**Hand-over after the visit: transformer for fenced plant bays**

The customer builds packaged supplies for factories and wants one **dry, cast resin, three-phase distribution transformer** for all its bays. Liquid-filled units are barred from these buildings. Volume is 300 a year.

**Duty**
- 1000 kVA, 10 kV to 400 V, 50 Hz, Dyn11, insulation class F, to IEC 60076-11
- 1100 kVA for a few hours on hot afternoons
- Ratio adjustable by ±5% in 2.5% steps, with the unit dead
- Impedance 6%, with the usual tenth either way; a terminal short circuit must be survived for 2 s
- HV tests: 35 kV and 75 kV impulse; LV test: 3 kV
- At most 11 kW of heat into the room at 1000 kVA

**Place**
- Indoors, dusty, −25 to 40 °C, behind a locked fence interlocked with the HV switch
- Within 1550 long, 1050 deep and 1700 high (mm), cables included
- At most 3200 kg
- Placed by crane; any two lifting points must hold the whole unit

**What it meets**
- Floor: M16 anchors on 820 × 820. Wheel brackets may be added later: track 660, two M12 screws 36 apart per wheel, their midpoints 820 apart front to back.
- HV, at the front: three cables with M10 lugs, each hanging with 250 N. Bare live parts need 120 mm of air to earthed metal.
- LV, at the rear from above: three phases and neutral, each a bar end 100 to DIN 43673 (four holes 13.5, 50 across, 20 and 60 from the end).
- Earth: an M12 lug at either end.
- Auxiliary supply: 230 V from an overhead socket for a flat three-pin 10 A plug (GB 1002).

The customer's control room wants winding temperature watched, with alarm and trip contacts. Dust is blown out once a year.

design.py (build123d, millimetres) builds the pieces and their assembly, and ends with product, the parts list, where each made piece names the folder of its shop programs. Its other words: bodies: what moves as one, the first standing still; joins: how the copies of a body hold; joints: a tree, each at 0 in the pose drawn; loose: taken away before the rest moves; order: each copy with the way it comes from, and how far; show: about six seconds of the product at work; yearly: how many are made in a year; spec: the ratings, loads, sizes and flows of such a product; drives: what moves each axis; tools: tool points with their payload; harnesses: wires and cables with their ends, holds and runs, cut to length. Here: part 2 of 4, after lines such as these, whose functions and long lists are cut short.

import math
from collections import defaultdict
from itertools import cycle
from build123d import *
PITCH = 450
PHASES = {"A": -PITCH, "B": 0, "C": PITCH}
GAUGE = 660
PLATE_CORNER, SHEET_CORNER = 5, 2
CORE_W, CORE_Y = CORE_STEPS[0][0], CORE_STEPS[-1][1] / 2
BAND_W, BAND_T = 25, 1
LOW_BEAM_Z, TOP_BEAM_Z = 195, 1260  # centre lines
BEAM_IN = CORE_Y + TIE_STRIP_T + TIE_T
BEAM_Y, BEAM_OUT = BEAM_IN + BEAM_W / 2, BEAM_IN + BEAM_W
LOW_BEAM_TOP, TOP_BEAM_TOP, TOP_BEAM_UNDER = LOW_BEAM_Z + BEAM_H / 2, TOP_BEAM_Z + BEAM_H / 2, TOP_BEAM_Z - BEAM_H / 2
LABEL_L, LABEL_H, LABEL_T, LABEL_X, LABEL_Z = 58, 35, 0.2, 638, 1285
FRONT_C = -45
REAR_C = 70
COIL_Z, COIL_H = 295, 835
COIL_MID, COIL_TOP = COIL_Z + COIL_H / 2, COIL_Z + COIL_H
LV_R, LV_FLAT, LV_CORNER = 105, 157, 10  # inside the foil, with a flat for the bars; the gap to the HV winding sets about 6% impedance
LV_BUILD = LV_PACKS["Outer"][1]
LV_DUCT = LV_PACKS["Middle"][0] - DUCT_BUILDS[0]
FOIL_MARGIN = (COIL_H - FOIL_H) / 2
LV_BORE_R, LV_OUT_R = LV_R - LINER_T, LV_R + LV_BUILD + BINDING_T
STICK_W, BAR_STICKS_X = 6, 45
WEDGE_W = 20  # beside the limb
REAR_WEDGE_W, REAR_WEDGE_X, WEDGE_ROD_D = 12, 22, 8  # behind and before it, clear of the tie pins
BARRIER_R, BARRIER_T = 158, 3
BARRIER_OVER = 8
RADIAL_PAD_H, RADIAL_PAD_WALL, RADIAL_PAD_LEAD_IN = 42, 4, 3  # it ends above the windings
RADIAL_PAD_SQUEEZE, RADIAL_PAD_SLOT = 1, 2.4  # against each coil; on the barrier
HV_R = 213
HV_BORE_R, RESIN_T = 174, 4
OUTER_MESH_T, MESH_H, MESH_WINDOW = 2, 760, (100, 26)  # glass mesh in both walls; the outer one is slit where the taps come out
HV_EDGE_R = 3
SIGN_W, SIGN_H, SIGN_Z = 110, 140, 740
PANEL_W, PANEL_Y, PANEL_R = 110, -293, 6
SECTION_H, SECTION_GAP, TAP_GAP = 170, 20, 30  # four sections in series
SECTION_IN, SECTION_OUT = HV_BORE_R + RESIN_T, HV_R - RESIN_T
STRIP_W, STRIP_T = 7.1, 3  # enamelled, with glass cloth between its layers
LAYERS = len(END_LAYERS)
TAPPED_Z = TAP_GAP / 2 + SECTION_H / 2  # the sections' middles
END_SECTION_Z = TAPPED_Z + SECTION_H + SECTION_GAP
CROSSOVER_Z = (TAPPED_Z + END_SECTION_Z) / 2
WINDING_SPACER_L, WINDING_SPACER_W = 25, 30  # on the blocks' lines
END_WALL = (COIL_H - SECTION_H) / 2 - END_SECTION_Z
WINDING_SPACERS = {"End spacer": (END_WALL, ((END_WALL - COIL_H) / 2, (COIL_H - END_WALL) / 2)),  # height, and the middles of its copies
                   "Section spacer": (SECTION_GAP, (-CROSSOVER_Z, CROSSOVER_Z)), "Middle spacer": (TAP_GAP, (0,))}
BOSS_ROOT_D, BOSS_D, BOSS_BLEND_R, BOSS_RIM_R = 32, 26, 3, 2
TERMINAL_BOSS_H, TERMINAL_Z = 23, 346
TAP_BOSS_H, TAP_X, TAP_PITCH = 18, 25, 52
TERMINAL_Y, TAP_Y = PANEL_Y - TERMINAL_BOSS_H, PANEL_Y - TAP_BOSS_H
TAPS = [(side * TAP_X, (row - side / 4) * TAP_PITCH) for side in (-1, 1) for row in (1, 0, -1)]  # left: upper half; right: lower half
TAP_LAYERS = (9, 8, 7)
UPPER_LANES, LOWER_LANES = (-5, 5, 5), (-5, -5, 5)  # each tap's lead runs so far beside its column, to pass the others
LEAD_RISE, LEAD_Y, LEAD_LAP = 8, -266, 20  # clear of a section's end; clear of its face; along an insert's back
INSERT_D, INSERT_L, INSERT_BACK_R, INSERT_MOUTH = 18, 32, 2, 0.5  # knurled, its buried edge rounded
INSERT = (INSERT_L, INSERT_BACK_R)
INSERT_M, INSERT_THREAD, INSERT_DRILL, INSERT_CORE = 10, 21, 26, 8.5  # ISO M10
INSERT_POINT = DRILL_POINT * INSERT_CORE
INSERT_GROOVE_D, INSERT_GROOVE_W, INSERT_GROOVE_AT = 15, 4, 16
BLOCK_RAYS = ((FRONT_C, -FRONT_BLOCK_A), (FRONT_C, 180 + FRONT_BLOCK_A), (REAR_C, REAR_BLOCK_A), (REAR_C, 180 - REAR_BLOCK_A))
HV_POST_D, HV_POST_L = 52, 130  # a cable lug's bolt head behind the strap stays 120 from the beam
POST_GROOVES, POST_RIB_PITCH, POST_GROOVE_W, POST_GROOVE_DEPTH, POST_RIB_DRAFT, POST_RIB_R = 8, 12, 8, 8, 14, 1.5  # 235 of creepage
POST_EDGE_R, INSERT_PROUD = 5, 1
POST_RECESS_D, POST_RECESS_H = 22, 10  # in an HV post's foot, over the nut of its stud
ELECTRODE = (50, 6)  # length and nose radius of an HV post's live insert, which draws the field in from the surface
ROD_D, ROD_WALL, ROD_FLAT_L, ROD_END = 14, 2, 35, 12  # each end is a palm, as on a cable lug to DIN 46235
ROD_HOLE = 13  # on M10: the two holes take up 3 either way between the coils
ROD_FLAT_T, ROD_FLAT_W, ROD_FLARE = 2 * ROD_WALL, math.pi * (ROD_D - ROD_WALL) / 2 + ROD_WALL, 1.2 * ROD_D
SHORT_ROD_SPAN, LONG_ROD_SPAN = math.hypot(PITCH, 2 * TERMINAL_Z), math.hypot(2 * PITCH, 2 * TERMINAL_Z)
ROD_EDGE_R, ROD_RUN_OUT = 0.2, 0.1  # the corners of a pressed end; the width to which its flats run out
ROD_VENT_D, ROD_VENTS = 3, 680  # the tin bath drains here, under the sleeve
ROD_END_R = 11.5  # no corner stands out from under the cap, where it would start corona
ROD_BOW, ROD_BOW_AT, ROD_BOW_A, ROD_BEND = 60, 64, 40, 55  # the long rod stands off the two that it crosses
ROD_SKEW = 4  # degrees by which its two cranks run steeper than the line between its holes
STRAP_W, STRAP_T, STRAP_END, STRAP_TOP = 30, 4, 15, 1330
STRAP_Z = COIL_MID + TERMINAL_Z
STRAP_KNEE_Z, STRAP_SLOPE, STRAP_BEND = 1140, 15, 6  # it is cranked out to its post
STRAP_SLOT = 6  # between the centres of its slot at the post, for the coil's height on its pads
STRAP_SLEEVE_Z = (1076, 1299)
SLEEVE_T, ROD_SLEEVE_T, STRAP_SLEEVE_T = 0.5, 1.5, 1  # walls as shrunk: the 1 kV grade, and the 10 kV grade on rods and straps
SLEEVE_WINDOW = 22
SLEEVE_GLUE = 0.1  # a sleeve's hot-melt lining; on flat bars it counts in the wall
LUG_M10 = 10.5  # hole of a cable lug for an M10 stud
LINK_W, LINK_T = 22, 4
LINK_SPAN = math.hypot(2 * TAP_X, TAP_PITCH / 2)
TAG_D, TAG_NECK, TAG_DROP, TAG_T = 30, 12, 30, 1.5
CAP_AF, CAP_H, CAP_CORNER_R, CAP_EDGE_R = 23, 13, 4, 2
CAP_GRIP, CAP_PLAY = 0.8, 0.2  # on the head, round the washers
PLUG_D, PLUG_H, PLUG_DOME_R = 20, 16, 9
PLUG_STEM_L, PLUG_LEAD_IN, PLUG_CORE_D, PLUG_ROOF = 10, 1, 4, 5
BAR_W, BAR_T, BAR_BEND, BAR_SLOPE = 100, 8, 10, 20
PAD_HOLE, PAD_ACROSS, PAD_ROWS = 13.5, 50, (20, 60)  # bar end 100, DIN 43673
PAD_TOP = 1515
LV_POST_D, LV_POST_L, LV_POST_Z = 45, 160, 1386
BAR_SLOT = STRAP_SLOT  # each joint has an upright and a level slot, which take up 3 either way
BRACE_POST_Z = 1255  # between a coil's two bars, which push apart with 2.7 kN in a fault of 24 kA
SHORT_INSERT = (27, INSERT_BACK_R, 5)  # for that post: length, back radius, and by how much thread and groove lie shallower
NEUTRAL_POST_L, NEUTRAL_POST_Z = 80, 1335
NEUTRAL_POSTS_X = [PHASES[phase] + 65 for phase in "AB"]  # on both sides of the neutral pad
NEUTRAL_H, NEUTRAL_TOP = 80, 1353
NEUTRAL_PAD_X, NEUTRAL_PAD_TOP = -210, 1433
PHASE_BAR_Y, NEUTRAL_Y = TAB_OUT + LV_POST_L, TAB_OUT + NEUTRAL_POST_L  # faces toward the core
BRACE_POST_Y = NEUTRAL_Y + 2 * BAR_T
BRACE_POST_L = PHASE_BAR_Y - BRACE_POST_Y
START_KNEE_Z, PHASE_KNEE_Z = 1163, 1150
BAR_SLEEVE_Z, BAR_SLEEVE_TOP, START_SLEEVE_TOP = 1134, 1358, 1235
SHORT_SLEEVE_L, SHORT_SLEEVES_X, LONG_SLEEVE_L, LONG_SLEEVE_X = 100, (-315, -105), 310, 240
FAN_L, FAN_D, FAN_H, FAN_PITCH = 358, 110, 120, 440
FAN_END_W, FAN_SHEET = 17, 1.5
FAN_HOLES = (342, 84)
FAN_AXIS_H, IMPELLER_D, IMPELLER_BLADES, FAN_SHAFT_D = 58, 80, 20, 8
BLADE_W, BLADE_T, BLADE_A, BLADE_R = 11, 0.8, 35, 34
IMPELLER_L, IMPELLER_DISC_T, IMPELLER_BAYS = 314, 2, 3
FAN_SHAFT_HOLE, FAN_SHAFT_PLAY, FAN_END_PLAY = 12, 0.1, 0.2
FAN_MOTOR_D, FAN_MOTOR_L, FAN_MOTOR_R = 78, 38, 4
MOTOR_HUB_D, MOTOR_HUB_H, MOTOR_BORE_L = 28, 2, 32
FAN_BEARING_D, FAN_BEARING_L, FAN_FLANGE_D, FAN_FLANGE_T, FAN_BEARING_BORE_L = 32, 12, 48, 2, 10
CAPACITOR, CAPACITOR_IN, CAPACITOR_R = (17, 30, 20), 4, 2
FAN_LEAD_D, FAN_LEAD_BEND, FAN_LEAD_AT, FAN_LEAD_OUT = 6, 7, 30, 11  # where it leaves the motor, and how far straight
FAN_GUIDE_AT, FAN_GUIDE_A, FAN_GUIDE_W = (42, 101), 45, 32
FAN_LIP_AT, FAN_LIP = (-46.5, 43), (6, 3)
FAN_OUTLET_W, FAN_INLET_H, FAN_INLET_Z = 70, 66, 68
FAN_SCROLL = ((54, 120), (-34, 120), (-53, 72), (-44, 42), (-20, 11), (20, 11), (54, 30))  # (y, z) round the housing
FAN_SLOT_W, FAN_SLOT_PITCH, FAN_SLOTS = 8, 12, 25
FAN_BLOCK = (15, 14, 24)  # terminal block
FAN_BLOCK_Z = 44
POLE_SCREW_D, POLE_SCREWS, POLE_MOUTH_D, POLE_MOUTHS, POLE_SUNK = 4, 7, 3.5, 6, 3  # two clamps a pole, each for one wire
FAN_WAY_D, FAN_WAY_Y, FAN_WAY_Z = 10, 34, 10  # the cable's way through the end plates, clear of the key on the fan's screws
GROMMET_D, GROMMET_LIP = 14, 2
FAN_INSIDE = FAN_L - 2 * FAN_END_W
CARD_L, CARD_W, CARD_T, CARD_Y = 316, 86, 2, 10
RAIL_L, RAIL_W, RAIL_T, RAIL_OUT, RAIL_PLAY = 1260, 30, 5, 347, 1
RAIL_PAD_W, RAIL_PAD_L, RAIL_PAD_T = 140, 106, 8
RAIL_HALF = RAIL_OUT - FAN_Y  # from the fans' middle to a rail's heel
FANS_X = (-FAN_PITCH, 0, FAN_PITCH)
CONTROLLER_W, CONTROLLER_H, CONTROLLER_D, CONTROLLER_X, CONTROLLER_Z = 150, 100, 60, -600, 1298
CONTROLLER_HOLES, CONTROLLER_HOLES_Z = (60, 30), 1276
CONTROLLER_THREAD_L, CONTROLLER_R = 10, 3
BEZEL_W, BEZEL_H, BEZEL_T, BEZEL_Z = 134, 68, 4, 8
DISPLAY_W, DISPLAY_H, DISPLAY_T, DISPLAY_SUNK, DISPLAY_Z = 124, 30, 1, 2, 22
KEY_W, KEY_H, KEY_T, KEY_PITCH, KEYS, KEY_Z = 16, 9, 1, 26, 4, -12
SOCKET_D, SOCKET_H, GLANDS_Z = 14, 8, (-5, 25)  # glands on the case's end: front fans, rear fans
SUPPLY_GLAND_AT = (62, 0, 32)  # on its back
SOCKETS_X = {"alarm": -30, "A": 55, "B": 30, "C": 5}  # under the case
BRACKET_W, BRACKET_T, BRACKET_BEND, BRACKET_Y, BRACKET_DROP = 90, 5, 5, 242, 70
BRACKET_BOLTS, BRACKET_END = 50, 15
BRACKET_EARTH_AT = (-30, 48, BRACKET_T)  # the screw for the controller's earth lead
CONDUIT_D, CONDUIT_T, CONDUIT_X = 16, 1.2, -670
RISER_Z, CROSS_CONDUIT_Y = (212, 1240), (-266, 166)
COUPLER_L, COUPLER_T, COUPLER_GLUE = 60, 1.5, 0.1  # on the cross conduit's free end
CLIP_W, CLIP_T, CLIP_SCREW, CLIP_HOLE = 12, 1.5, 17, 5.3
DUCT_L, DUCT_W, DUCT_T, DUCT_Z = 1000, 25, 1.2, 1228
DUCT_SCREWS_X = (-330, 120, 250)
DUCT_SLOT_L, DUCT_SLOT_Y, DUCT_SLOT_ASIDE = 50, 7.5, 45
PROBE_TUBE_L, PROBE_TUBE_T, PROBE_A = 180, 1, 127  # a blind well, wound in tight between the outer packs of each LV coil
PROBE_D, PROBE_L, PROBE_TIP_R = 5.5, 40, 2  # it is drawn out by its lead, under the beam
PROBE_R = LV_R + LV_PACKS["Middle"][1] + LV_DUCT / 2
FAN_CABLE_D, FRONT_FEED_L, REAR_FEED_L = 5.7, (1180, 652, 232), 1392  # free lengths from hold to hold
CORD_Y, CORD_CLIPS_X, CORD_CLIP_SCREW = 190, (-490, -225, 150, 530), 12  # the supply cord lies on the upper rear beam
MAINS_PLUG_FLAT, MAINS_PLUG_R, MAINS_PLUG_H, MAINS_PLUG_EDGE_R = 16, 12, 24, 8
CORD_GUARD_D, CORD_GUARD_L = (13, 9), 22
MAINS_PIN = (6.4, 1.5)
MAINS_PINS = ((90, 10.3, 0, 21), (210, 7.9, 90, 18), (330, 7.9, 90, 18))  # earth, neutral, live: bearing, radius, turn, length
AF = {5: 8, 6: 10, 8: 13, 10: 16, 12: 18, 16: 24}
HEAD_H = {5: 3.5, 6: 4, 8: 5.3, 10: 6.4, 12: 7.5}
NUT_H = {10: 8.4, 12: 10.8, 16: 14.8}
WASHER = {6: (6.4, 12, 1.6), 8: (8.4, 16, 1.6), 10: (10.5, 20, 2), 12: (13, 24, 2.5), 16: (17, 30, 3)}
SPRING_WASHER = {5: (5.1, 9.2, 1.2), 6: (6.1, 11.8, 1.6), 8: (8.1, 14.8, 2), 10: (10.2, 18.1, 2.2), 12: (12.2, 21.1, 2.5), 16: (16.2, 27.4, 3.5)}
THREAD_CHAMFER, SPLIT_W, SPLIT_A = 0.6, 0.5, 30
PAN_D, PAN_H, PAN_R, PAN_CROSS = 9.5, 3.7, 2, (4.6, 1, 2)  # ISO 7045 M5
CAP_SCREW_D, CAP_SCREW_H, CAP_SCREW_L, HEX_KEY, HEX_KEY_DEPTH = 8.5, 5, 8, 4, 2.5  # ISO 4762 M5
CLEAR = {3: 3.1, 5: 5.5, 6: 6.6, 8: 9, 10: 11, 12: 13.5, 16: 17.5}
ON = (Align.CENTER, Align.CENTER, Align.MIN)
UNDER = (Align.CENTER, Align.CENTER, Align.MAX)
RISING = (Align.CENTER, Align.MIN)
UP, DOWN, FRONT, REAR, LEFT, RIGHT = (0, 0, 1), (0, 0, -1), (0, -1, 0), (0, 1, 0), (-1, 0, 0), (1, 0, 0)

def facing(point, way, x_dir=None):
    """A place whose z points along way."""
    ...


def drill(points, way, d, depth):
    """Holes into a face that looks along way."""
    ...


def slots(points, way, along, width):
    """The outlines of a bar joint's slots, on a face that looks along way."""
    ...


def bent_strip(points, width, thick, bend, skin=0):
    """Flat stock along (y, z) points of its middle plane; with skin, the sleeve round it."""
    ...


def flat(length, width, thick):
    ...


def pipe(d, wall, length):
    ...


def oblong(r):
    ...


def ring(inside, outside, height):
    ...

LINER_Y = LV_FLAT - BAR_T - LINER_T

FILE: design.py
def make_duct_stick():
    return flat(LV_DUCT, STICK_W, COIL_H)


def make_probe_stick():
    """The probe tube stands on it; it shuts the tube's foot and keeps the duct's air off it."""
    return flat(LV_DUCT, STICK_W, COIL_H - PROBE_TUBE_L)


WEDGE_T, REAR_WEDGE_T = LV_BORE_R - CORE_W / 2 - BAND_T, LINER_Y - BEAM_IN - BAND_T


def make_limb_wedge():
    return flat(WEDGE_T, WEDGE_W, COIL_H)


def make_rear_wedge():
    return flat(REAR_WEDGE_W, REAR_WEDGE_T, COIL_H)


def make_wedge_rod():
    with BuildPart() as rod:
        Cylinder(WEDGE_ROD_D / 2, COIL_H, align=ON)
    return rod.part


def make_probe_tube():
    return pipe(LV_DUCT, PROBE_TUBE_T, PROBE_TUBE_L)


def make_barrier():
    return ring(oblong(BARRIER_R), oblong(BARRIER_R + BARRIER_T), COIL_H + 2 * BARRIER_OVER)


def make_radial_pad():
    """Rides on the barrier's upper edge, y = 0; its two hollow legs are squeezed between the barrier and the coils."""
    width = HV_BORE_R - LV_OUT_R + 2 * RADIAL_PAD_SQUEEZE
    leg, middle = (width - RADIAL_PAD_SLOT) / 2, (0, RADIAL_PAD_WALL - RADIAL_PAD_H / 2)
    with BuildPart() as pad:
        with BuildSketch() as outline:
            with Locations(middle):
                Rectangle(width, RADIAL_PAD_H)
            Rectangle(RADIAL_PAD_SLOT, RADIAL_PAD_H, align=(Align.CENTER, Align.MAX), mode=Mode.SUBTRACT)
            chamfer(outline.vertices().group_by(Axis.Y)[0], RADIAL_PAD_LEAD_IN)
            with Locations(middle), GridLocations(leg + RADIAL_PAD_SLOT, 0, 2, 1):
                SlotOverall(RADIAL_PAD_H - 2 * RADIAL_PAD_WALL, leg - 2 * RADIAL_PAD_WALL, rotation=90, mode=Mode.SUBTRACT)
        extrude(amount=WEDGE_W / 2, both=True)
    return pad.part


def bar_path(y_in, y_out, knee, low, high):
    """Up out of the coil, outward under the beam, and up again; z from the coil's middle."""
    shoulder = knee + (y_out - y_in) * math.tan(math.radians(BAR_SLOPE))
    return [(y + BAR_T / 2, z - COIL_MID) for y, z in ((y_in, low), (y_in, knee), (y_out, shoulder), (y_out, high))]


def pad_holes(top):
    """(x, z) of the four holes of a bar end 100."""
    return [(side * PAD_ACROSS / 2, top - row) for row in PAD_ROWS for side in (-1, 1)]


START_BAR_PATH = bar_path(LV_FLAT - BAR_T, NEUTRAL_Y + BAR_T, START_KNEE_Z, COIL_Z + FOIL_MARGIN, NEUTRAL_TOP)
PHASE_BAR_PATH = bar_path(LV_FLAT + LV_BUILD, PHASE_BAR_Y, PHASE_KNEE_Z, COIL_Z + FOIL_MARGIN, PAD_TOP)


def brace_slot(y, way, along, width):
    return slots([(0, y, BRACE_POST_Z - COIL_MID)], way, along, width)


def make_start_bar():
    with BuildPart() as bar:
        add(bent_strip(START_BAR_PATH, BAR_W, BAR_T, BAR_BEND))
        lap = [(x, BRACE_POST_Y, z) for x, z in pad_holes(NEUTRAL_TOP - COIL_MID)]
        extrude(slots(lap, FRONT, UP, PAD_HOLE), amount=BAR_T, mode=Mode.SUBTRACT)
        extrude(brace_slot(BRACE_POST_Y, FRONT, UP, CLEAR[10]), amount=BAR_T, mode=Mode.SUBTRACT)
    return bar.part


def make_phase_bar():
    with BuildPart() as bar:
        add(bent_strip(PHASE_BAR_PATH, BAR_W, BAR_T, BAR_BEND))
        drill([(x, PHASE_BAR_Y, z) for x, z in pad_holes(PAD_TOP - COIL_MID)], FRONT, PAD_HOLE, BAR_T)
        extrude(slots([(0, PHASE_BAR_Y, LV_POST_Z - COIL_MID)], REAR, UP, CLEAR[10]), amount=BAR_T, mode=Mode.SUBTRACT)
        extrude(brace_slot(PHASE_BAR_Y, REAR, RIGHT, CLEAR[10]), amount=BAR_T, mode=Mode.SUBTRACT)
    return bar.part


def make_bar_sleeve():
    with BuildPart() as sleeve:
        add(bent_strip(bar_path(LV_FLAT + LV_BUILD, PHASE_BAR_Y, PHASE_KNEE_Z, BAR_SLEEVE_Z, BAR_SLEEVE_TOP), BAR_W, BAR_T, BAR_BEND, SLEEVE_T))
        for way, window in ((FRONT, LV_POST_D), (REAR, SLEEVE_WINDOW)):  # brace post and washer bear on bare copper
            extrude(brace_slot(PHASE_BAR_Y + BAR_T / 2, way, RIGHT, window), amount=BAR_T, mode=Mode.SUBTRACT)
    return sleeve.part


def make_start_bar_sleeve():
    return bent_strip(bar_path(LV_FLAT - BAR_T, NEUTRAL_Y + BAR_T, START_KNEE_Z, BAR_SLEEVE_Z, START_SLEEVE_TOP), BAR_W, BAR_T, BAR_BEND, SLEEVE_T)


def make_neutral_bar():
    """In the plane of its face: y = 0 is its upper edge."""
    with BuildPart() as bar:
        with BuildSketch():
            Rectangle(2 * PITCH + BAR_W, NEUTRAL_H, align=(Align.CENTER, Align.MAX))
            with Locations(*[(x, 0) for x in PHASES.values()]), Locations(*pad_holes(0)):
                SlotCenterToCenter(BAR_SLOT, PAD_HOLE, mode=Mode.SUBTRACT)
            with Locations((NEUTRAL_PAD_X, 0)), Locations(*pad_holes(0)):
                Circle(PAD_HOLE / 2, mode=Mode.SUBTRACT)
            with Locations(*[(x, NEUTRAL_POST_Z - NEUTRAL_TOP) for x in NEUTRAL_POSTS_X]):
                Circle(CLEAR[10] / 2, mode=Mode.SUBTRACT)
        extrude(amount=BAR_T)
    return bar.part


def make_neutral_pad():
    top = NEUTRAL_PAD_TOP - NEUTRAL_TOP
    with BuildPart() as pad:
        with BuildSketch():
            with Locations((0, -NEUTRAL_H)):
                Rectangle(BAR_W, NEUTRAL_H + top, align=RISING)
            with Locations(*pad_holes(0), *pad_holes(top)):
                Circle(PAD_HOLE / 2, mode=Mode.SUBTRACT)
        extrude(amount=BAR_T)
    return pad.part


def neutral_sleeve(length):
    with BuildPart() as sleeve:
        Box(length, BAR_T + 2 * SLEEVE_T, NEUTRAL_H + 2 * SLEEVE_T)
        Box(length, BAR_T, NEUTRAL_H, mode=Mode.SUBTRACT)
    return sleeve.part


def make_short_neutral_sleeve():
    return neutral_sleeve(SHORT_SLEEVE_L)


def make_long_neutral_sleeve():
    return neutral_sleeve(LONG_SLEEVE_L)


# ---------------------------------------------------------------- HV coil

def insert_body(length, back_r, shallower=0):
    """Its knurl and its groove key it in the resin; its face is z = 0."""
    with BuildPart() as body:
        Cylinder(INSERT_D / 2, length, align=UNDER)
        fillet(body.edges().sort_by(Axis.Z)[0], back_r)
        with BuildSketch(Plane.XY.offset(shallower - INSERT_GROOVE_AT)):
            Circle(INSERT_D)
            Circle(INSERT_GROOVE_D / 2, mode=Mode.SUBTRACT)
        extrude(amount=-INSERT_GROOVE_W, mode=Mode.SUBTRACT)
    return body.part


def tapped_insert(length, back_r, shallower=0):
    thread, drilled = INSERT_THREAD - shallower, INSERT_DRILL - shallower
    with BuildPart() as insert:
        add(insert_body(length, back_r, shallower))
        with BuildSketch(Plane.XZ):
            Polygon((0, 0), (0, -drilled - INSERT_POINT), (INSERT_CORE / 2, -drilled), (INSERT_CORE / 2, -thread),
                    (INSERT_M / 2, -thread), (INSERT_M / 2, -INSERT_MOUTH), (INSERT_M / 2 + INSERT_MOUTH, 0), align=None)
        revolve(axis=Axis.Z, mode=Mode.SUBTRACT)
    return insert.part


def make_insert():
    return tapped_insert(*INSERT)


def make_short_insert():
    return tapped_insert(*SHORT_INSERT)


def make_post_electrode():
    return tapped_insert(*ELECTRODE)


def layer_y(layer, x):
    """Where a lead at x leaves a layer at the coil's front; the first layer lies at the bore."""
    r = SECTION_IN + (layer - 0.5) * (SECTION_OUT - SECTION_IN) / LAYERS
    return FRONT_C - math.sqrt(r ** 2 - (abs(x) + STRIP_W / 2) ** 2)


def lead_path(y, section_z, end, face_y, z):
    """From the last turn of a layer at y, out of the section's upper (1) or lower (-1) end, and behind the panel to the back of the insert at z."""
    start, back = section_z + end * SECTION_H / 2, face_y + INSERT_L + STRIP_T / 2
    clear = start + end * LEAD_RISE
    lap = math.copysign(LEAD_LAP, z - clear)
    return (y, start), (y, clear), (LEAD_Y, clear), (LEAD_Y, z - lap), (back, z - lap), (back, z + lap / 2)


def hv_winding(side, taps, lanes):
    """The upper (1) or lower (-1) half of a coil: one strip from its terminal, through two sections, to its first tap.

    Each section starts at the bore, at its end toward the terminal, and odd layers run toward the coil's middle.
    The other two taps are loops of the strip, drawn out where a layer ends. The halves are wound in opposite senses.
    """
    end_z, tapped_z, crossing = side * END_SECTION_Z, side * TAPPED_Z, side * CROSSOVER_Z
    first, last, half_gap = layer_y(1, 0), layer_y(LAYERS, 0), side * SECTION_GAP / 2
    start = lead_path(first, end_z, side, TERMINAL_Y, side * TERMINAL_Z)
    crossover = (last, crossing + half_gap), (last, crossing), (first, crossing), (first, crossing - half_gap)
    tap_leads = [(x + lane, lead_path(layer_y(layer, x + lane), tapped_z, -side if layer % 2 else side, TAP_Y, z))
                 for (x, z), layer, lane in zip(taps, TAP_LAYERS, lanes)]
    section = ring(oblong(SECTION_IN), oblong(SECTION_OUT), SECTION_H)
    with BuildPart() as winding:
        with Locations((0, 0, end_z), (0, 0, tapped_z)):
            add(section)
        for x, path in ((0, start), (0, crossover), *tap_leads):
            add(Pos(x, 0, 0) * bent_strip(path, STRIP_W, STRIP_T, STRIP_T))  # each is one strip, without its glass sleeve
    return winding.part


def make_upper_hv_winding():
    return hv_winding(1, TAPS[:3], UPPER_LANES)


def make_lower_hv_winding():
    return hv_winding(-1, TAPS[3:], LOWER_LANES)


def make_inner_mesh():
    """Wrapped tight on the inner mould to the wall's whole thickness; it centres the sections that are wound on it, and keeps the wall from cracking."""
    return ring(oblong(HV_BORE_R), oblong(SECTION_IN), MESH_H)


def rays(x, z):
    """The four radial lines on which a coil's blocks lie."""
    return [Location((x, centre, z), (0, 0, angle)) for centre, angle in BLOCK_RAYS]


def winding_spacer(height):
    """Precast from the coil's own resin. Four columns of them space the sections and carry these on the mould's floor."""
    with BuildPart() as spacer:
        Box(WINDING_SPACER_L, WINDING_SPACER_W, height)
    return spacer.part


def spacer_seats(ray, middles):
    return [ray * Pos((SECTION_IN + SECTION_OUT) / 2, 0, z) for z in middles]


def make_end_spacer():
    return winding_spacer(END_WALL)


def make_section_spacer():
    return winding_spacer(SECTION_GAP)


def make_middle_spacer():
    return winding_spacer(TAP_GAP)


def winding_spacers():
    """All those of one coil, in their places."""
    return [seat * winding_spacer(height) for height, middles in WINDING_SPACERS.values() for ray in rays(0, 0) for seat in spacer_seats(ray, middles)]


# The faces of a coil's eight inserts
TAP_SEATS = [facing((x, TAP_Y, z), FRONT) for x, z in TAPS]
TERMINAL_SEATS = [facing((0, TERMINAL_Y, side * TERMINAL_Z), FRONT) for side in (-1, 1)]


def make_outer_mesh():
    """Wound over the sections; it takes their outward thrust in a short circuit. The outer mould is spigoted on the inner one's end plates, so the wall is even."""
    with BuildPart() as mesh:
        add(ring(oblong(SECTION_OUT), oblong(SECTION_OUT + OUTER_MESH_T), MESH_H))
        with BuildSketch(Plane.XZ):
            with GridLocations(0, CROSSOVER_Z, 1, 3):
                SlotOverall(*MESH_WINDOW)
        extrude(amount=-PANEL_Y, mode=Mode.SUBTRACT)
    return mesh.part


def resin_boss(height):
    """Round an insert, whose face is z = 0; it blends into the panel."""
    skirt = BOSS_ROOT_D / 2 + BOSS_BLEND_R
    with BuildPart() as boss:
        Cone(BOSS_ROOT_D / 2, BOSS_D / 2, height, align=UNDER)
        with Locations((0, 0, -height)):
            Cylinder(skirt, RESIN_T, align=UNDER)
        rim, root = boss.edges().filter_by(GeomType.CIRCLE).sort_by(SortBy.RADIUS)[:2]
        fillet(root, BOSS_BLEND_R)
        fillet(rim, BOSS_RIM_R)
    return boss.part


def make_hv_casting():
    reach = FRONT_C - PANEL_Y
    tangent = math.atan2(PANEL_W / 2, reach) + math.acos(HV_R / math.hypot(PANEL_W / 2, reach))  # where a facet leaves the round
    facet_x, facet_y = HV_R * math.sin(tangent), FRONT_C - HV_R * math.cos(tangent)
    insert = insert_body(*INSERT)
    rooms = [make_upper_hv_winding(), make_lower_hv_winding(), make_inner_mesh(), make_outer_mesh(), *winding_spacers(),
             *[seat * insert for seat in TAP_SEATS + TERMINAL_SEATS]]  # what is cast in
    with BuildPart() as casting:
        with BuildSketch() as outline:
            with BuildLine():
                Polyline((-facet_x, facet_y), (-PANEL_W / 2, PANEL_Y), (PANEL_W / 2, PANEL_Y), (facet_x, facet_y))
                RadiusArc((facet_x, facet_y), (HV_R, FRONT_C), -HV_R)
                Line((HV_R, FRONT_C), (HV_R, REAR_C))
                CenterArc((0, REAR_C), HV_R, 0, 180)
                Line((-HV_R, REAR_C), (-HV_R, FRONT_C))
                RadiusArc((-HV_R, FRONT_C), (-facet_x, facet_y), -HV_R)
            make_face()
            fillet(outline.vertices().group_by(Axis.Y)[0], PANEL_R)
            add(oblong(HV_BORE_R), mode=Mode.SUBTRACT)
        extrude(amount=COIL_H / 2, both=True)
        rims = casting.edges().group_by(Axis.Z)
        fillet(rims[0] + rims[-1], HV_EDGE_R)
        for boss, seats in ((resin_boss(TAP_BOSS_H), TAP_SEATS), (resin_boss(TERMINAL_BOSS_H), TERMINAL_SEATS)):
            with Locations(*seats):
                add(boss)
        for room in rooms:
            add(room, mode=Mode.SUBTRACT)
    return casting.part


def make_warning_sign():
    """Stuck on the round of a coil, about its rear centre."""
    with BuildPart() as sign:
        with BuildSketch():
            Circle(HV_R + LABEL_T)
            Circle(HV_R, mode=Mode.SUBTRACT)
            Rectangle(SIGN_W, PITCH, align=RISING, mode=Mode.INTERSECT)
        extrude(amount=SIGN_H / 2, both=True)
    return sign.part


def make_end_warning_sign():
    return flat(SIGN_W, SIGN_H, LABEL_T)


# ---------------------------------------------------------------- posts and HV connections

def post_seats(length, sunk=0):
    """The faces of a post's two inserts: foot, head."""
    return [facing((0, 0, sunk), DOWN), facing((0, 0, length), UP)]


def post(d, length, head=INSERT, sunk=0):
    rooms = insert_body(*INSERT), insert_body(*head)
    with BuildPart() as insulator:
        Cylinder(d / 2, length - INSERT_PROUD, align=ON)
        fillet(insulator.edges().filter_by(GeomType.CIRCLE), POST_EDGE_R)
        for room, seat in zip(rooms, post_seats(length, sunk)):
            with Locations(seat):
                add(room, mode=Mode.SUBTRACT)
    return insulator.part


def make_hv_post():
    """Ribbed between two plain collars."""
    middle, ribbed = (HV_POST_L - INSERT_PROUD) / 2, POST_GROOVES * POST_RIB_PITCH
    with BuildPart() as insulator:
        add(post(HV_POST_D, HV_POST_L, ELECTRODE, POST_RECESS_H))
        Cylinder(POST_RECESS_D / 2, POST_RECESS_H, align=ON, mode=Mode.SUBTRACT)
        with BuildSketch(Plane.XZ):
            with Locations(((HV_POST_D - POST_GROOVE_DEPTH) / 2, middle)), GridLocations(0, POST_RIB_PITCH, 1, POST_GROOVES):
                Trapezoid(POST_GROOVE_W, POST_GROOVE_DEPTH, 90 - POST_RIB_DRAFT, rotation=90)
        revolve(axis=Axis.Z, mode=Mode.SUBTRACT)
        rims = insulator.edges().filter_by(GeomType.CIRCLE).filter_by_position(Axis.Z, middle - ribbed / 2, middle + ribbed / 2)
        fillet([rim for rim in rims if rim.radius > POST_RECESS_D / 2], POST_RIB_R)
    return insulator.part


def make_lv_post():
    return post(LV_POST_D, LV_POST_L)


def make_neutral_post():
    return post(LV_POST_D, NEUTRAL_POST_L)


def make_brace_post():
    """Ties a coil's start bar to its phase bar; both ends bear on their whole face."""
    room = insert_body(*SHORT_INSERT)
    with BuildPart() as insulator:
        Cylinder(LV_POST_D / 2, BRACE_POST_L, align=ON)
        fillet(insulator.edges().filter_by(GeomType.CIRCLE), POST_EDGE_R)
        with Locations(*post_seats(BRACE_POST_L)):
            add(room, mode=Mode.SUBTRACT)
    return insulator.part


ROD_NECK = ROD_FLAT_L - ROD_END  # from a hole to where the flat begins to open
ROD_ROUND = ROD_NECK + ROD_FLARE


def rod_ends(span, bow):
    """A delta rod's two holes, at x = 0 and span; x of each runs along the tube."""
    skew = ROD_SKEW if bow else 0
    return Location((0, 0, 0), (0, 0, -skew)), Location((span, 0, 0), (0, 0, 180 - skew))


def rod_path(span, bow, inset):
    """The corners of a delta rod's middle line, to inset short of its holes."""
    crank = [(ROD_BOW_AT, 0, 0), (ROD_BOW_AT + bow / math.tan(math.radians(ROD_BOW_A)), 0, bow)] if bow else []
    first, second = [[(end * Pos(corner)).position for corner in ((inset, 0, 0), *crank)] for end in rod_ends(span, bow)]
    return first + second[::-1]


def across_rod(end, distance):
    return Plane(end * Plane.YZ.offset(distance).location)


def rod_body(span, bow, grow):
    """The round length of a delta rod with both flares, its surface grown by grow."""
    r, ends = ROD_D / 2 + grow, rod_ends(span, bow)
    with BuildPart() as body:
        with BuildLine() as path:
            if bow:
                FilletPolyline(*rod_path(span, bow, ROD_ROUND), radius=ROD_BEND)
            else:
                Line(*rod_path(span, bow, ROD_ROUND))
        with BuildSketch(across_rod(ends[0], ROD_ROUND)):
            Circle(r)
        sweep(path=path.line)
        for end in ends:
            with BuildSketch(across_rod(end, ROD_NECK)):
                RectangleRounded(ROD_FLAT_W + 2 * grow, max(ROD_FLAT_T + 2 * grow, 2 * ROD_EDGE_R + ROD_RUN_OUT), ROD_EDGE_R + max(grow, 0))
            with BuildSketch(across_rod(end, ROD_ROUND)):
                RectangleRounded(2 * r + ROD_RUN_OUT, 2 * r + ROD_RUN_OUT, r)
            loft()
    return body.part

def delta_rod(span, bow):
    ends, path, middle = rod_ends(span, bow), rod_path(span, bow, 0), Vector(span / 2, 0, bow)
    to_vent = (path[len(path) // 2] - middle).normalized() * ROD_VENTS / 2
    with BuildPart() as rod:
        add(rod_body(span, bow, 0))
        with BuildSketch(*[across_rod(end, -ROD_END) for end in ends]):  # the ends, pressed shut
            RectangleRounded(ROD_FLAT_W, ROD_FLAT_T, ROD_EDGE_R)
        extrude(amount=ROD_FLAT_L)
        add(rod_body(span, bow, -ROD_WALL), mode=Mode.SUBTRACT)
        with BuildSketch():  # and trimmed round
            with Locations(*ends):
                Rectangle(2 * ROD_END, 2 * ROD_END, align=(Align.MAX, Align.CENTER))
                Circle(ROD_END_R, mode=Mode.SUBTRACT)
        extrude(amount=ROD_FLAT_T, both=True, mode=Mode.SUBTRACT)
        drill([(x, 0, ROD_FLAT_T / 2) for x in (0, span)], UP, ROD_HOLE, ROD_FLAT_T)
        drill([middle + to_vent * side for side in (-1, 1)], UP, ROD_VENT_D, ROD_D)
    return rod.part


def rod_sleeve(span, bow):
    with BuildPart() as sleeve:
        add(rod_body(span, bow, SLEEVE_GLUE + ROD_SLEEVE_T))
        add(rod_body(span, bow, SLEEVE_GLUE), mode=Mode.SUBTRACT)
    return sleeve.part


def make_short_delta_rod():
    return delta_rod(SHORT_ROD_SPAN, 0)


def make_long_delta_rod():
    return delta_rod(LONG_ROD_SPAN, ROD_BOW)


def make_short_rod_sleeve():
    return rod_sleeve(SHORT_ROD_SPAN, 0)


def make_long_rod_sleeve():
    return rod_sleeve(LONG_ROD_SPAN, ROD_BOW)


STRAP_Y, POST_HEAD_Y = TERMINAL_Y - ROD_FLAT_T, -BEAM_OUT - HV_POST_L  # the strap's back, at the coil and at the post
STRAP_CRANK = STRAP_Y - POST_HEAD_Y


def strap_path(low, high):
    """The strap's middle plane between two heights; y runs up from the coil's terminal, z outward."""
    shoulder = STRAP_KNEE_Z + STRAP_CRANK / math.tan(math.radians(STRAP_SLOPE))
    return [(z - STRAP_Z, out + STRAP_T / 2) for z, out in ((low, 0), (STRAP_KNEE_Z, 0), (shoulder, STRAP_CRANK), (high, STRAP_CRANK))]


STRAP_PATH = strap_path(STRAP_Z - STRAP_END, STRAP_TOP)


def post_slot(width):
    with BuildSketch() as slot:
        with Locations((0, TOP_BEAM_Z - STRAP_Z)):
            SlotCenterToCenter(STRAP_SLOT, width, rotation=90)
    return slot.sketch


def make_hv_strap():
    """From the hole on the coil's terminal; the top hole takes the supply cable's M10 lug, bolted from behind."""
    with BuildPart() as strap:
        add(bent_strip(STRAP_PATH, STRAP_W, STRAP_T, STRAP_BEND))
        corners = strap.edges().filter_by(Axis.Z).group_by(Axis.Y)
        fillet(corners[0] + corners[-1], SHEET_CORNER)
        with Locations((0, 0), (0, STRAP_TOP - STRAP_END - STRAP_Z)):
            Hole(LUG_M10 / 2)
        extrude(post_slot(LUG_M10), amount=2 * STRAP_CRANK, mode=Mode.SUBTRACT)
    return strap.part


def make_strap_sleeve():
    with BuildPart() as sleeve:
        add(bent_strip(strap_path(*STRAP_SLEEVE_Z), STRAP_W, STRAP_T, STRAP_BEND, STRAP_SLEEVE_T))
        extrude(post_slot(SLEEVE_WINDOW), amount=2 * STRAP_CRANK, mode=Mode.SUBTRACT)  # post and washer bear on bare copper
    return sleeve.part


def make_tap_link():
    with BuildPart() as link:
        with BuildSketch():
            SlotCenterToCenter(LINK_SPAN, LINK_W)
            with GridLocations(LINK_SPAN, 0, 2, 1):
                Circle(LUG_M10 / 2, mode=Mode.SUBTRACT)
        extrude(amount=LINK_T)
    return link.part


def hanging_tag(m):
    """Its eye has the size of the washer on which it lies."""
    bore, outside, _ = WASHER[m]
    with BuildPart() as tag:
        with BuildSketch():
            Circle(outside / 2)
            Rectangle(TAG_NECK, TAG_DROP, align=(Align.CENTER, Align.MAX))
            with Locations((0, -TAG_DROP)):
                Circle(TAG_D / 2)
            Circle(bore / 2, mode=Mode.SUBTRACT)
        extrude(amount=TAG_T)
    return tag.part


def make_phase_tag():
    return hanging_tag(10)


def make_neutral_tag():
    return hanging_tag(12)


def make_bolt_cap():
    """Stands on the clamped face, covers both washers and grips the M10 head."""
    washers = WASHER[10][2] + SPRING_WASHER[10][2]
    with BuildPart() as cap:
        with BuildSketch() as outline:
            RegularPolygon(CAP_AF / 2, 6, major_radius=False)
            fillet(outline.vertices(), CAP_CORNER_R)
        extrude(amount=CAP_H)
        fillet(cap.edges().group_by(Axis.Z)[-1], CAP_EDGE_R)
        Cylinder(WASHER[10][1] / 2 + CAP_PLAY, washers, align=ON, mode=Mode.SUBTRACT)
        with BuildSketch():
            RegularPolygon((AF[10] - CAP_GRIP) / 2, 6, major_radius=False)
        extrude(amount=washers + HEAD_H[10], mode=Mode.SUBTRACT)
    return cap.part


def make_tap_plug():
    with BuildPart() as plug:
        Cylinder(PLUG_D / 2, PLUG_H, align=ON)
        fillet(plug.edges().sort_by(Axis.Z)[-1], PLUG_DOME_R)
        Cylinder(INSERT_M / 2, PLUG_STEM_L, align=UNDER)  # a moulded ISO M10, turned into the idle tap by hand
        chamfer(plug.edges().sort_by(Axis.Z)[0], PLUG_LEAD_IN)
        drill([(0, 0, -PLUG_STEM_L)], DOWN, PLUG_CORE_D, PLUG_STEM_L + PLUG_H - PLUG_ROOF)  # cored out
    return plug.part


# ---------------------------------------------------------------- fans

def make_rail_pad():
    with BuildPart() as pad:
        with BuildSketch():
            RectangleRounded(RAIL_PAD_W, RAIL_PAD_L, PLATE_CORNER)
            with GridLocations(GAUGE / 2 - FAN_PITCH + FAN_HOLES[0] / 2, FAN_HOLES[1], 3, 2):
                Circle(CLEAR[6] / 2, mode=Mode.SUBTRACT)  # the rails' bolts in the middle, room for the fans' screws beside them
        extrude(amount=RAIL_PAD_T)
    return pad.part


def make_fan_rail():
    """Angle with its heel on the x axis; the fans stand in the trough between two."""
    hole_y = RAIL_HALF - FAN_HOLES[1] / 2
    with BuildPart() as rail:
        with BuildSketch(Plane.YZ):
            Rectangle(RAIL_W, RAIL_T, align=Align.MIN)
            Rectangle(RAIL_T, RAIL_W, align=Align.MIN)
        extrude(amount=RAIL_L / 2, both=True)
        drill([(side * GAUGE / 2, hole_y, RAIL_T) for side in (-1, 1)], UP, CLEAR[6], RAIL_T)
        drill([(x + side * FAN_HOLES[0] / 2, hole_y, RAIL_T) for x in FANS_X for side in (-1, 1)], UP, 5, RAIL_T)  # M5
    return rail.part


def make_fan_housing():
    with BuildPart() as housing:
        with BuildSketch(Plane.YZ):
            scroll = Polygon(*FAN_SCROLL, align=None)
            offset(scroll, -FAN_SHEET, mode=Mode.SUBTRACT)
            with Locations(Location(FAN_GUIDE_AT, FAN_GUIDE_A)):
                Rectangle(FAN_GUIDE_W, FAN_SHEET)  # guide plate between inlet and outlet
            with Locations(FAN_LIP_AT):
                Rectangle(*FAN_LIP)  # stiffening lip
        extrude(amount=FAN_INSIDE / 2, both=True)
        with Locations((0, CARD_Y, FAN_H)), GridLocations(FAN_SLOT_PITCH, 0, FAN_SLOTS, 1):
            Box(FAN_SLOT_W, FAN_OUTLET_W, 2 * FAN_SHEET, mode=Mode.SUBTRACT)  # outlet grille
        with Locations((0, FAN_SCROLL[0][0], FAN_INLET_Z)), GridLocations(FAN_SLOT_PITCH, 0, FAN_SLOTS, 1):
            Box(FAN_SLOT_W, 2 * FAN_SHEET, FAN_INLET_H, mode=Mode.SUBTRACT)  # inlet grille
    return housing.part


def make_fan_end_plate():
    """A pan with its web on x = 0 and its flanges toward +x."""
    with BuildPart() as pan:
        with BuildSketch(Plane.YZ):
            RectangleRounded(FAN_D, FAN_H, SHEET_CORNER, align=RISING)
        extrude(amount=FAN_END_W)
        offset(amount=-FAN_SHEET, openings=pan.faces().sort_by(Axis.X)[-1])
        drill([(FAN_SHEET, 0, FAN_AXIS_H)], RIGHT, FAN_SHAFT_HOLE, FAN_SHEET)
        drill([(FAN_SHEET, side * FAN_WAY_Y, FAN_WAY_Z) for side in (-1, 1)], RIGHT, FAN_WAY_D, FAN_SHEET)
        drill([((FAN_HOLES[0] - FAN_INSIDE) / 2, side * FAN_HOLES[1] / 2, FAN_SHEET) for side in (-1, 1)], UP, CLEAR[5], FAN_SHEET)
    return pan.part


FAN_WEB_X = FAN_INSIDE / 2 + FAN_SHEET


def make_fan_motor():
    with BuildPart() as motor:
        with Locations(facing((-FAN_WEB_X, 0, FAN_AXIS_H), LEFT)):
            Cylinder(FAN_MOTOR_D / 2, FAN_MOTOR_L, align=ON)
        fillet(motor.faces().sort_by(Axis.X)[0].edges(), FAN_MOTOR_R)
        with Locations(facing((-FAN_WEB_X, 0, FAN_AXIS_H), LEFT)):
            Cylinder(MOTOR_HUB_D / 2, FAN_MOTOR_L + MOTOR_HUB_H, align=ON)  # bearing seat
        drill([(-FAN_WEB_X, 0, FAN_AXIS_H)], RIGHT, FAN_SHAFT_D, MOTOR_BORE_L)
    return motor.part


def make_fan_bearing():
    with BuildPart() as bearing:
        with Locations(facing((FAN_WEB_X, 0, FAN_AXIS_H), RIGHT)):
            Cylinder(FAN_FLANGE_D / 2, FAN_FLANGE_T, align=ON)
            Cylinder(FAN_BEARING_D / 2, FAN_BEARING_L, align=ON)
        drill([(FAN_WEB_X, 0, FAN_AXIS_H)], LEFT, FAN_SHAFT_D, FAN_BEARING_BORE_L)
    return bearing.part


def make_fan_impeller():
    """A drum of forward-leaning blades between four discs, along z, with a stub shaft at each end."""
    inside = IMPELLER_L - IMPELLER_DISC_T
    with BuildPart() as impeller:
        with BuildSketch():
            with PolarLocations(BLADE_R, IMPELLER_BLADES):
                Rectangle(BLADE_W, BLADE_T, rotation=-BLADE_A)  # they run from the inlet down, round the scroll and up to the outlet
        extrude(amount=inside / 2, both=True)
        with Locations(*[(0, 0, inside * (k / IMPELLER_BAYS - 0.5)) for k in range(IMPELLER_BAYS + 1)]):
            Cylinder(IMPELLER_D / 2, IMPELLER_DISC_T)
        for way, bore in ((UP, FAN_BEARING_BORE_L), (DOWN, MOTOR_BORE_L)):
            with Locations(facing(Vector(way) * IMPELLER_L / 2, way)):
                Cylinder((FAN_SHAFT_D - FAN_SHAFT_PLAY) / 2, FAN_WEB_X + bore - FAN_END_PLAY - IMPELLER_L / 2, align=ON)
    return impeller.part


FAN_BLOCK_AT = (-(FAN_L - FAN_END_W) / 2, -(FAN_D + FAN_BLOCK[1]) / 2, FAN_BLOCK_Z)
FAN_POLES_Z = [FAN_BLOCK_Z + k * FAN_BLOCK[2] / 3 for k in (-1, 0, 1)]  # L, N, PE
FAN_MOUTH_X = FAN_BLOCK_AT[0] + FAN_BLOCK[0] / 2
FAN_MOUTHS = [(FAN_MOUTH_X, FAN_BLOCK_AT[1] + side * POLE_MOUTHS / 2, z) for side in (1, -1) for z in FAN_POLES_Z]  # 1 to 3 in, 4 to 6 on to the next fan


def make_fan_terminal_block():
    x, y, _ = FAN_BLOCK_AT
    with BuildPart() as strip:
        with Locations(FAN_BLOCK_AT):
            Box(*FAN_BLOCK)
        drill([(x + side * POLE_SCREWS / 2, y - FAN_BLOCK[1] / 2, pole) for side in (-1, 1) for pole in FAN_POLES_Z], FRONT, POLE_SCREW_D, POLE_SUNK)
        drill(FAN_MOUTHS, RIGHT, POLE_MOUTH_D, POLE_SUNK)
    return strip.part


def make_fan_capacitor():
    with BuildPart() as capacitor:
        with Locations((-FAN_WEB_X, -FAN_D / 2 + CAPACITOR_IN, FAN_H - CAPACITOR_IN)):
            Box(*CAPACITOR, align=(Align.MAX, Align.MIN, Align.MAX))
        fillet(capacitor.edges().filter_by(Axis.X), CAPACITOR_R)
    return capacitor.part


def make_fan_lead():
    """The motor's sleeved lead to its terminal block."""
    x, y, z = FAN_BLOCK_AT
    start, out = x - FAN_BLOCK[0] / 2, -FAN_WEB_X - FAN_LEAD_AT
    with BuildPart() as sleeve:
        with BuildLine() as path:
            FilletPolyline((start, y, z), (out, y, z), *[(out, -FAN_MOTOR_D / 2 - run, FAN_AXIS_H) for run in (FAN_LEAD_OUT, 0)], radius=FAN_LEAD_BEND)
        with BuildSketch(Plane(origin=(start, y, z), z_dir=LEFT)):
            Circle(FAN_LEAD_D / 2)
        sweep(path=path.line)
    return sleeve.part


def make_grommet():
    with BuildPart() as grommet:
        Cylinder(FAN_WAY_D / 2, FAN_SHEET)
        with Locations(facing((0, 0, FAN_SHEET / 2), UP), facing((0, 0, -FAN_SHEET / 2), DOWN)):
            Cone(GROMMET_D / 2, FAN_WAY_D / 2, GROMMET_LIP, align=ON)
        Hole(FAN_CABLE_D / 2)
    return grommet.part


def make_outlet_card():
    return flat(CARD_L, CARD_W, CARD_T)


# ---------------------------------------------------------------- temperature control

CONTROLLER_SCREWS = [(sx * CONTROLLER_HOLES[0] / 2, CONTROLLER_HOLES_Z + sz * CONTROLLER_HOLES[1] / 2) for sx in (-1, 1) for sz in (-1, 1)]


BRACKET_BACK = BRACKET_Y - BEAM_Y
BRACKET_PATH = ((-BRACKET_END, BRACKET_T / 2), (BRACKET_BACK - BRACKET_T / 2, BRACKET_T / 2), (BRACKET_BACK - BRACKET_T / 2, BRACKET_T - BRACKET_DROP))


def make_controller_bracket():
    """From the middle of the beam's top, out over the clamp nuts and down."""
    with BuildPart() as bracket:
        add(bent_strip(BRACKET_PATH, BRACKET_W, BRACKET_T, BRACKET_BEND))
        drill([(side * BRACKET_BOLTS / 2, 0, BRACKET_T) for side in (-1, 1)], UP, CLEAR[5], BRACKET_T)
        drill([(x, BRACKET_BACK, z - TOP_BEAM_TOP) for x, z in CONTROLLER_SCREWS], REAR, CLEAR[5], BRACKET_T)
        drill([BRACKET_EARTH_AT], UP, 5, BRACKET_T)  # M5, earth screw
    return bracket.part


DISPLAY_SEAT = facing((0, CONTROLLER_D + BEZEL_T - DISPLAY_SUNK, DISPLAY_Z), REAR)


def make_controller():
    """Its back is y = 0."""
    with BuildPart() as case:
        Box(CONTROLLER_W, CONTROLLER_D, CONTROLLER_H, align=(Align.CENTER, Align.MIN, Align.CENTER))
        fillet(case.edges().filter_by(Axis.Y), CONTROLLER_R)
        with Locations(facing((0, CONTROLLER_D, BEZEL_Z), REAR)):
            Box(BEZEL_W, BEZEL_H, BEZEL_T, align=ON)
        with Locations(DISPLAY_SEAT):
            Box(DISPLAY_W, DISPLAY_H, DISPLAY_SUNK, align=ON, mode=Mode.SUBTRACT)
        with Locations(facing((0, CONTROLLER_D + BEZEL_T, KEY_Z), REAR)), GridLocations(KEY_PITCH, 0, KEYS, 1):
            Box(KEY_W, KEY_H, KEY_T, align=ON)
        with Locations(*[(x, CONTROLLER_D / 2, -CONTROLLER_H / 2) for x in SOCKETS_X.values()]):
            Cylinder(SOCKET_D / 2, SOCKET_H, align=UNDER)
        with Locations(*[facing((-CONTROLLER_W / 2, CONTROLLER_D / 2, z), LEFT) for z in GLANDS_Z], facing(SUPPLY_GLAND_AT, FRONT)):
            Cylinder(SOCKET_D / 2, SOCKET_H, align=ON)  # glands
        drill([(x, 0, z - CONTROLLER_Z) for x, z in CONTROLLER_SCREWS], FRONT, 5, CONTROLLER_THREAD_L)
    return case.part


def make_controller_display():
    with BuildPart() as display:
        with Locations(DISPLAY_SEAT):
            Box(DISPLAY_W, DISPLAY_H, DISPLAY_T, align=ON)
    return display.part


def make_probe():
    with BuildPart() as probe:
        Cylinder(PROBE_D / 2, PROBE_L, align=ON)
        fillet(probe.edges().sort_by(Axis.Z)[0], PROBE_TIP_R)
    return probe.part


def make_riser_conduit():
    return pipe(CONDUIT_D, CONDUIT_T, RISER_Z[1] - RISER_Z[0])


def make_cross_conduit():
    return pipe(CONDUIT_D, CONDUIT_T, CROSS_CONDUIT_Y[1] - CROSS_CONDUIT_Y[0])


def make_conduit_coupler():
    return pipe(CONDUIT_D + 2 * (COUPLER_GLUE + COUPLER_T), COUPLER_T, COUPLER_L)


def make_supply_plug():
    """Moulded on its cord, which leaves along z; three flat pins for 10 A, GB 1002."""
    with BuildPart() as plug:
        with BuildSketch() as face:
            RegularPolygon(MAINS_PLUG_FLAT, 3, major_radius=False, rotation=90)
            fillet(face.vertices(), MAINS_PLUG_R)
        extrude(amount=MAINS_PLUG_H)
        fillet(plug.faces().sort_by(Axis.Z)[-1].edges(), MAINS_PLUG_EDGE_R)
        with Locations((0, 0, MAINS_PLUG_H)):
            Cone(*[d / 2 for d in CORD_GUARD_D], CORD_GUARD_L, align=ON)
        for bearing, r, turn, length in MAINS_PINS:
            with PolarLocations(r, 1, start_angle=bearing):
                Box(*MAINS_PIN, length, rotation=(0, 0, turn), align=UNDER)
    return plug.part


def loop_clip(d, screw):
    """Legs on z = 0, what it holds along y, the screw at +x."""
    with BuildPart() as clip:
        with BuildSketch(Plane.XZ):
            Rectangle(screw + CLIP_W / 2, 2 * CLIP_T, align=Align.MIN)
            with Locations((0, d / 2 + CLIP_T)):
                Circle(d / 2 + CLIP_T)
                Circle(d / 2, mode=Mode.SUBTRACT)
        extrude(amount=CLIP_W / 2, both=True)
        drill([(screw, 0, 2 * CLIP_T)], UP, CLIP_HOLE, 2 * CLIP_T)
    return clip.part


def make_conduit_clip():
    return loop_clip(CONDUIT_D, CLIP_SCREW)


def make_cord_clip():
    return loop_clip(FAN_CABLE_D, CORD_CLIP_SCREW)


PROBE_X, PROBE_Y = PROBE_R * math.cos(math.radians(PROBE_A)), REAR_C + PROBE_R * math.sin(math.radians(PROBE_A))
DUCT_SLOTS_X = [PHASES[phase] + PROBE_X - DUCT_SLOT_ASIDE for phase in "BC"]


def make_duct():
    """Its back is y = 0; the probes' leads come in through slots underneath."""
    with BuildPart() as duct:
        Box(DUCT_L, DUCT_W - DUCT_T, DUCT_W, align=(Align.CENTER, Align.MIN, Align.CENTER))
        with Locations((0, DUCT_T + DUCT_W / 2, 0)):
            Box(DUCT_L, DUCT_W, DUCT_W - 2 * DUCT_T, mode=Mode.SUBTRACT)
        with Locations(*[(x, DUCT_SLOT_Y + DUCT_W / 2, -DUCT_W / 2) for x in DUCT_SLOTS_X]):
            Box(DUCT_SLOT_L, DUCT_W, DUCT_T, align=ON, mode=Mode.SUBTRACT)
        drill([(x, DUCT_T, 0) for x in DUCT_SCREWS_X], REAR, CLEAR[5], DUCT_T)
    return duct.part


def make_duct_lid():
    with BuildPart() as lid:
        with Locations((0, DUCT_W - DUCT_T / 2, 0)):
            Box(DUCT_L, DUCT_T, DUCT_W)
    return lid.part


# ---------------------------------------------------------------- fasteners

def hexagon(m, height):
    with BuildPart() as body:
        Cylinder(AF[m] / math.sqrt(3), height, align=ON)
        chamfer(body.edges().filter_by(GeomType.CIRCLE), 0.06 * AF[m])
        with BuildSketch():
            RegularPolygon(AF[m] / 2, 6, major_radius=False)
        extrude(amount=height, mode=Mode.INTERSECT)
    return body.part


def make_threaded_rod(m, length):
    with BuildPart() as rod:
        Cylinder(m / 2, length, align=UNDER)
        chamfer(rod.edges().sort_by(Axis.Z)[0], THREAD_CHAMFER)
    return rod.part


def make_bolt(m, length):
    with BuildPart() as bolt:
        add(hexagon(m, HEAD_H[m]))
        add(make_threaded_rod(m, length))
    return bolt.part


def make_cap_screw():
    with BuildPart() as screw:
        Cylinder(CAP_SCREW_D / 2, CAP_SCREW_H, align=ON)
        with BuildSketch(Plane.XY.offset(CAP_SCREW_H)):
            RegularPolygon(HEX_KEY / 2, 6, major_radius=False)
        extrude(amount=-HEX_KEY_DEPTH, mode=Mode.SUBTRACT)
        add(make_threaded_rod(5, CAP_SCREW_L))
    return screw.part


def make_nut(m, height=None):
    with BuildPart() as nut:
        add(hexagon(m, height or NUT_H[m]))
        Hole(m / 2)
    return nut.part


def make_washer(bore, outside, thick):
    with BuildPart() as washer:
        Cylinder(outside / 2, thick, align=ON)
        Hole(bore / 2)
    return washer.part


def make_spring_washer(bore, outside, thick):
    with BuildPart() as washer:
        add(make_washer(bore, outside, thick))
        with Locations(Location((outside / 2, 0, thick / 2), (SPLIT_A, 0, 0))):
            Box(outside / 2, SPLIT_W, 4 * thick, mode=Mode.SUBTRACT)  # the slanting split
    return washer.part


def make_pan_screw():
    """ISO 7045 M5 x 10."""
    with BuildPart() as screw:
        Cylinder(PAN_D / 2, PAN_H, align=ON)
        fillet(screw.edges().sort_by(Axis.Z)[-1], PAN_R)
        with Locations((0, 0, PAN_H)), Locations(Rot(0, 0, 0), Rot(0, 0, 90)):
            Box(*PAN_CROSS, align=UNDER, mode=Mode.SUBTRACT)
        add(make_threaded_rod(5, 10))
    return screw.part
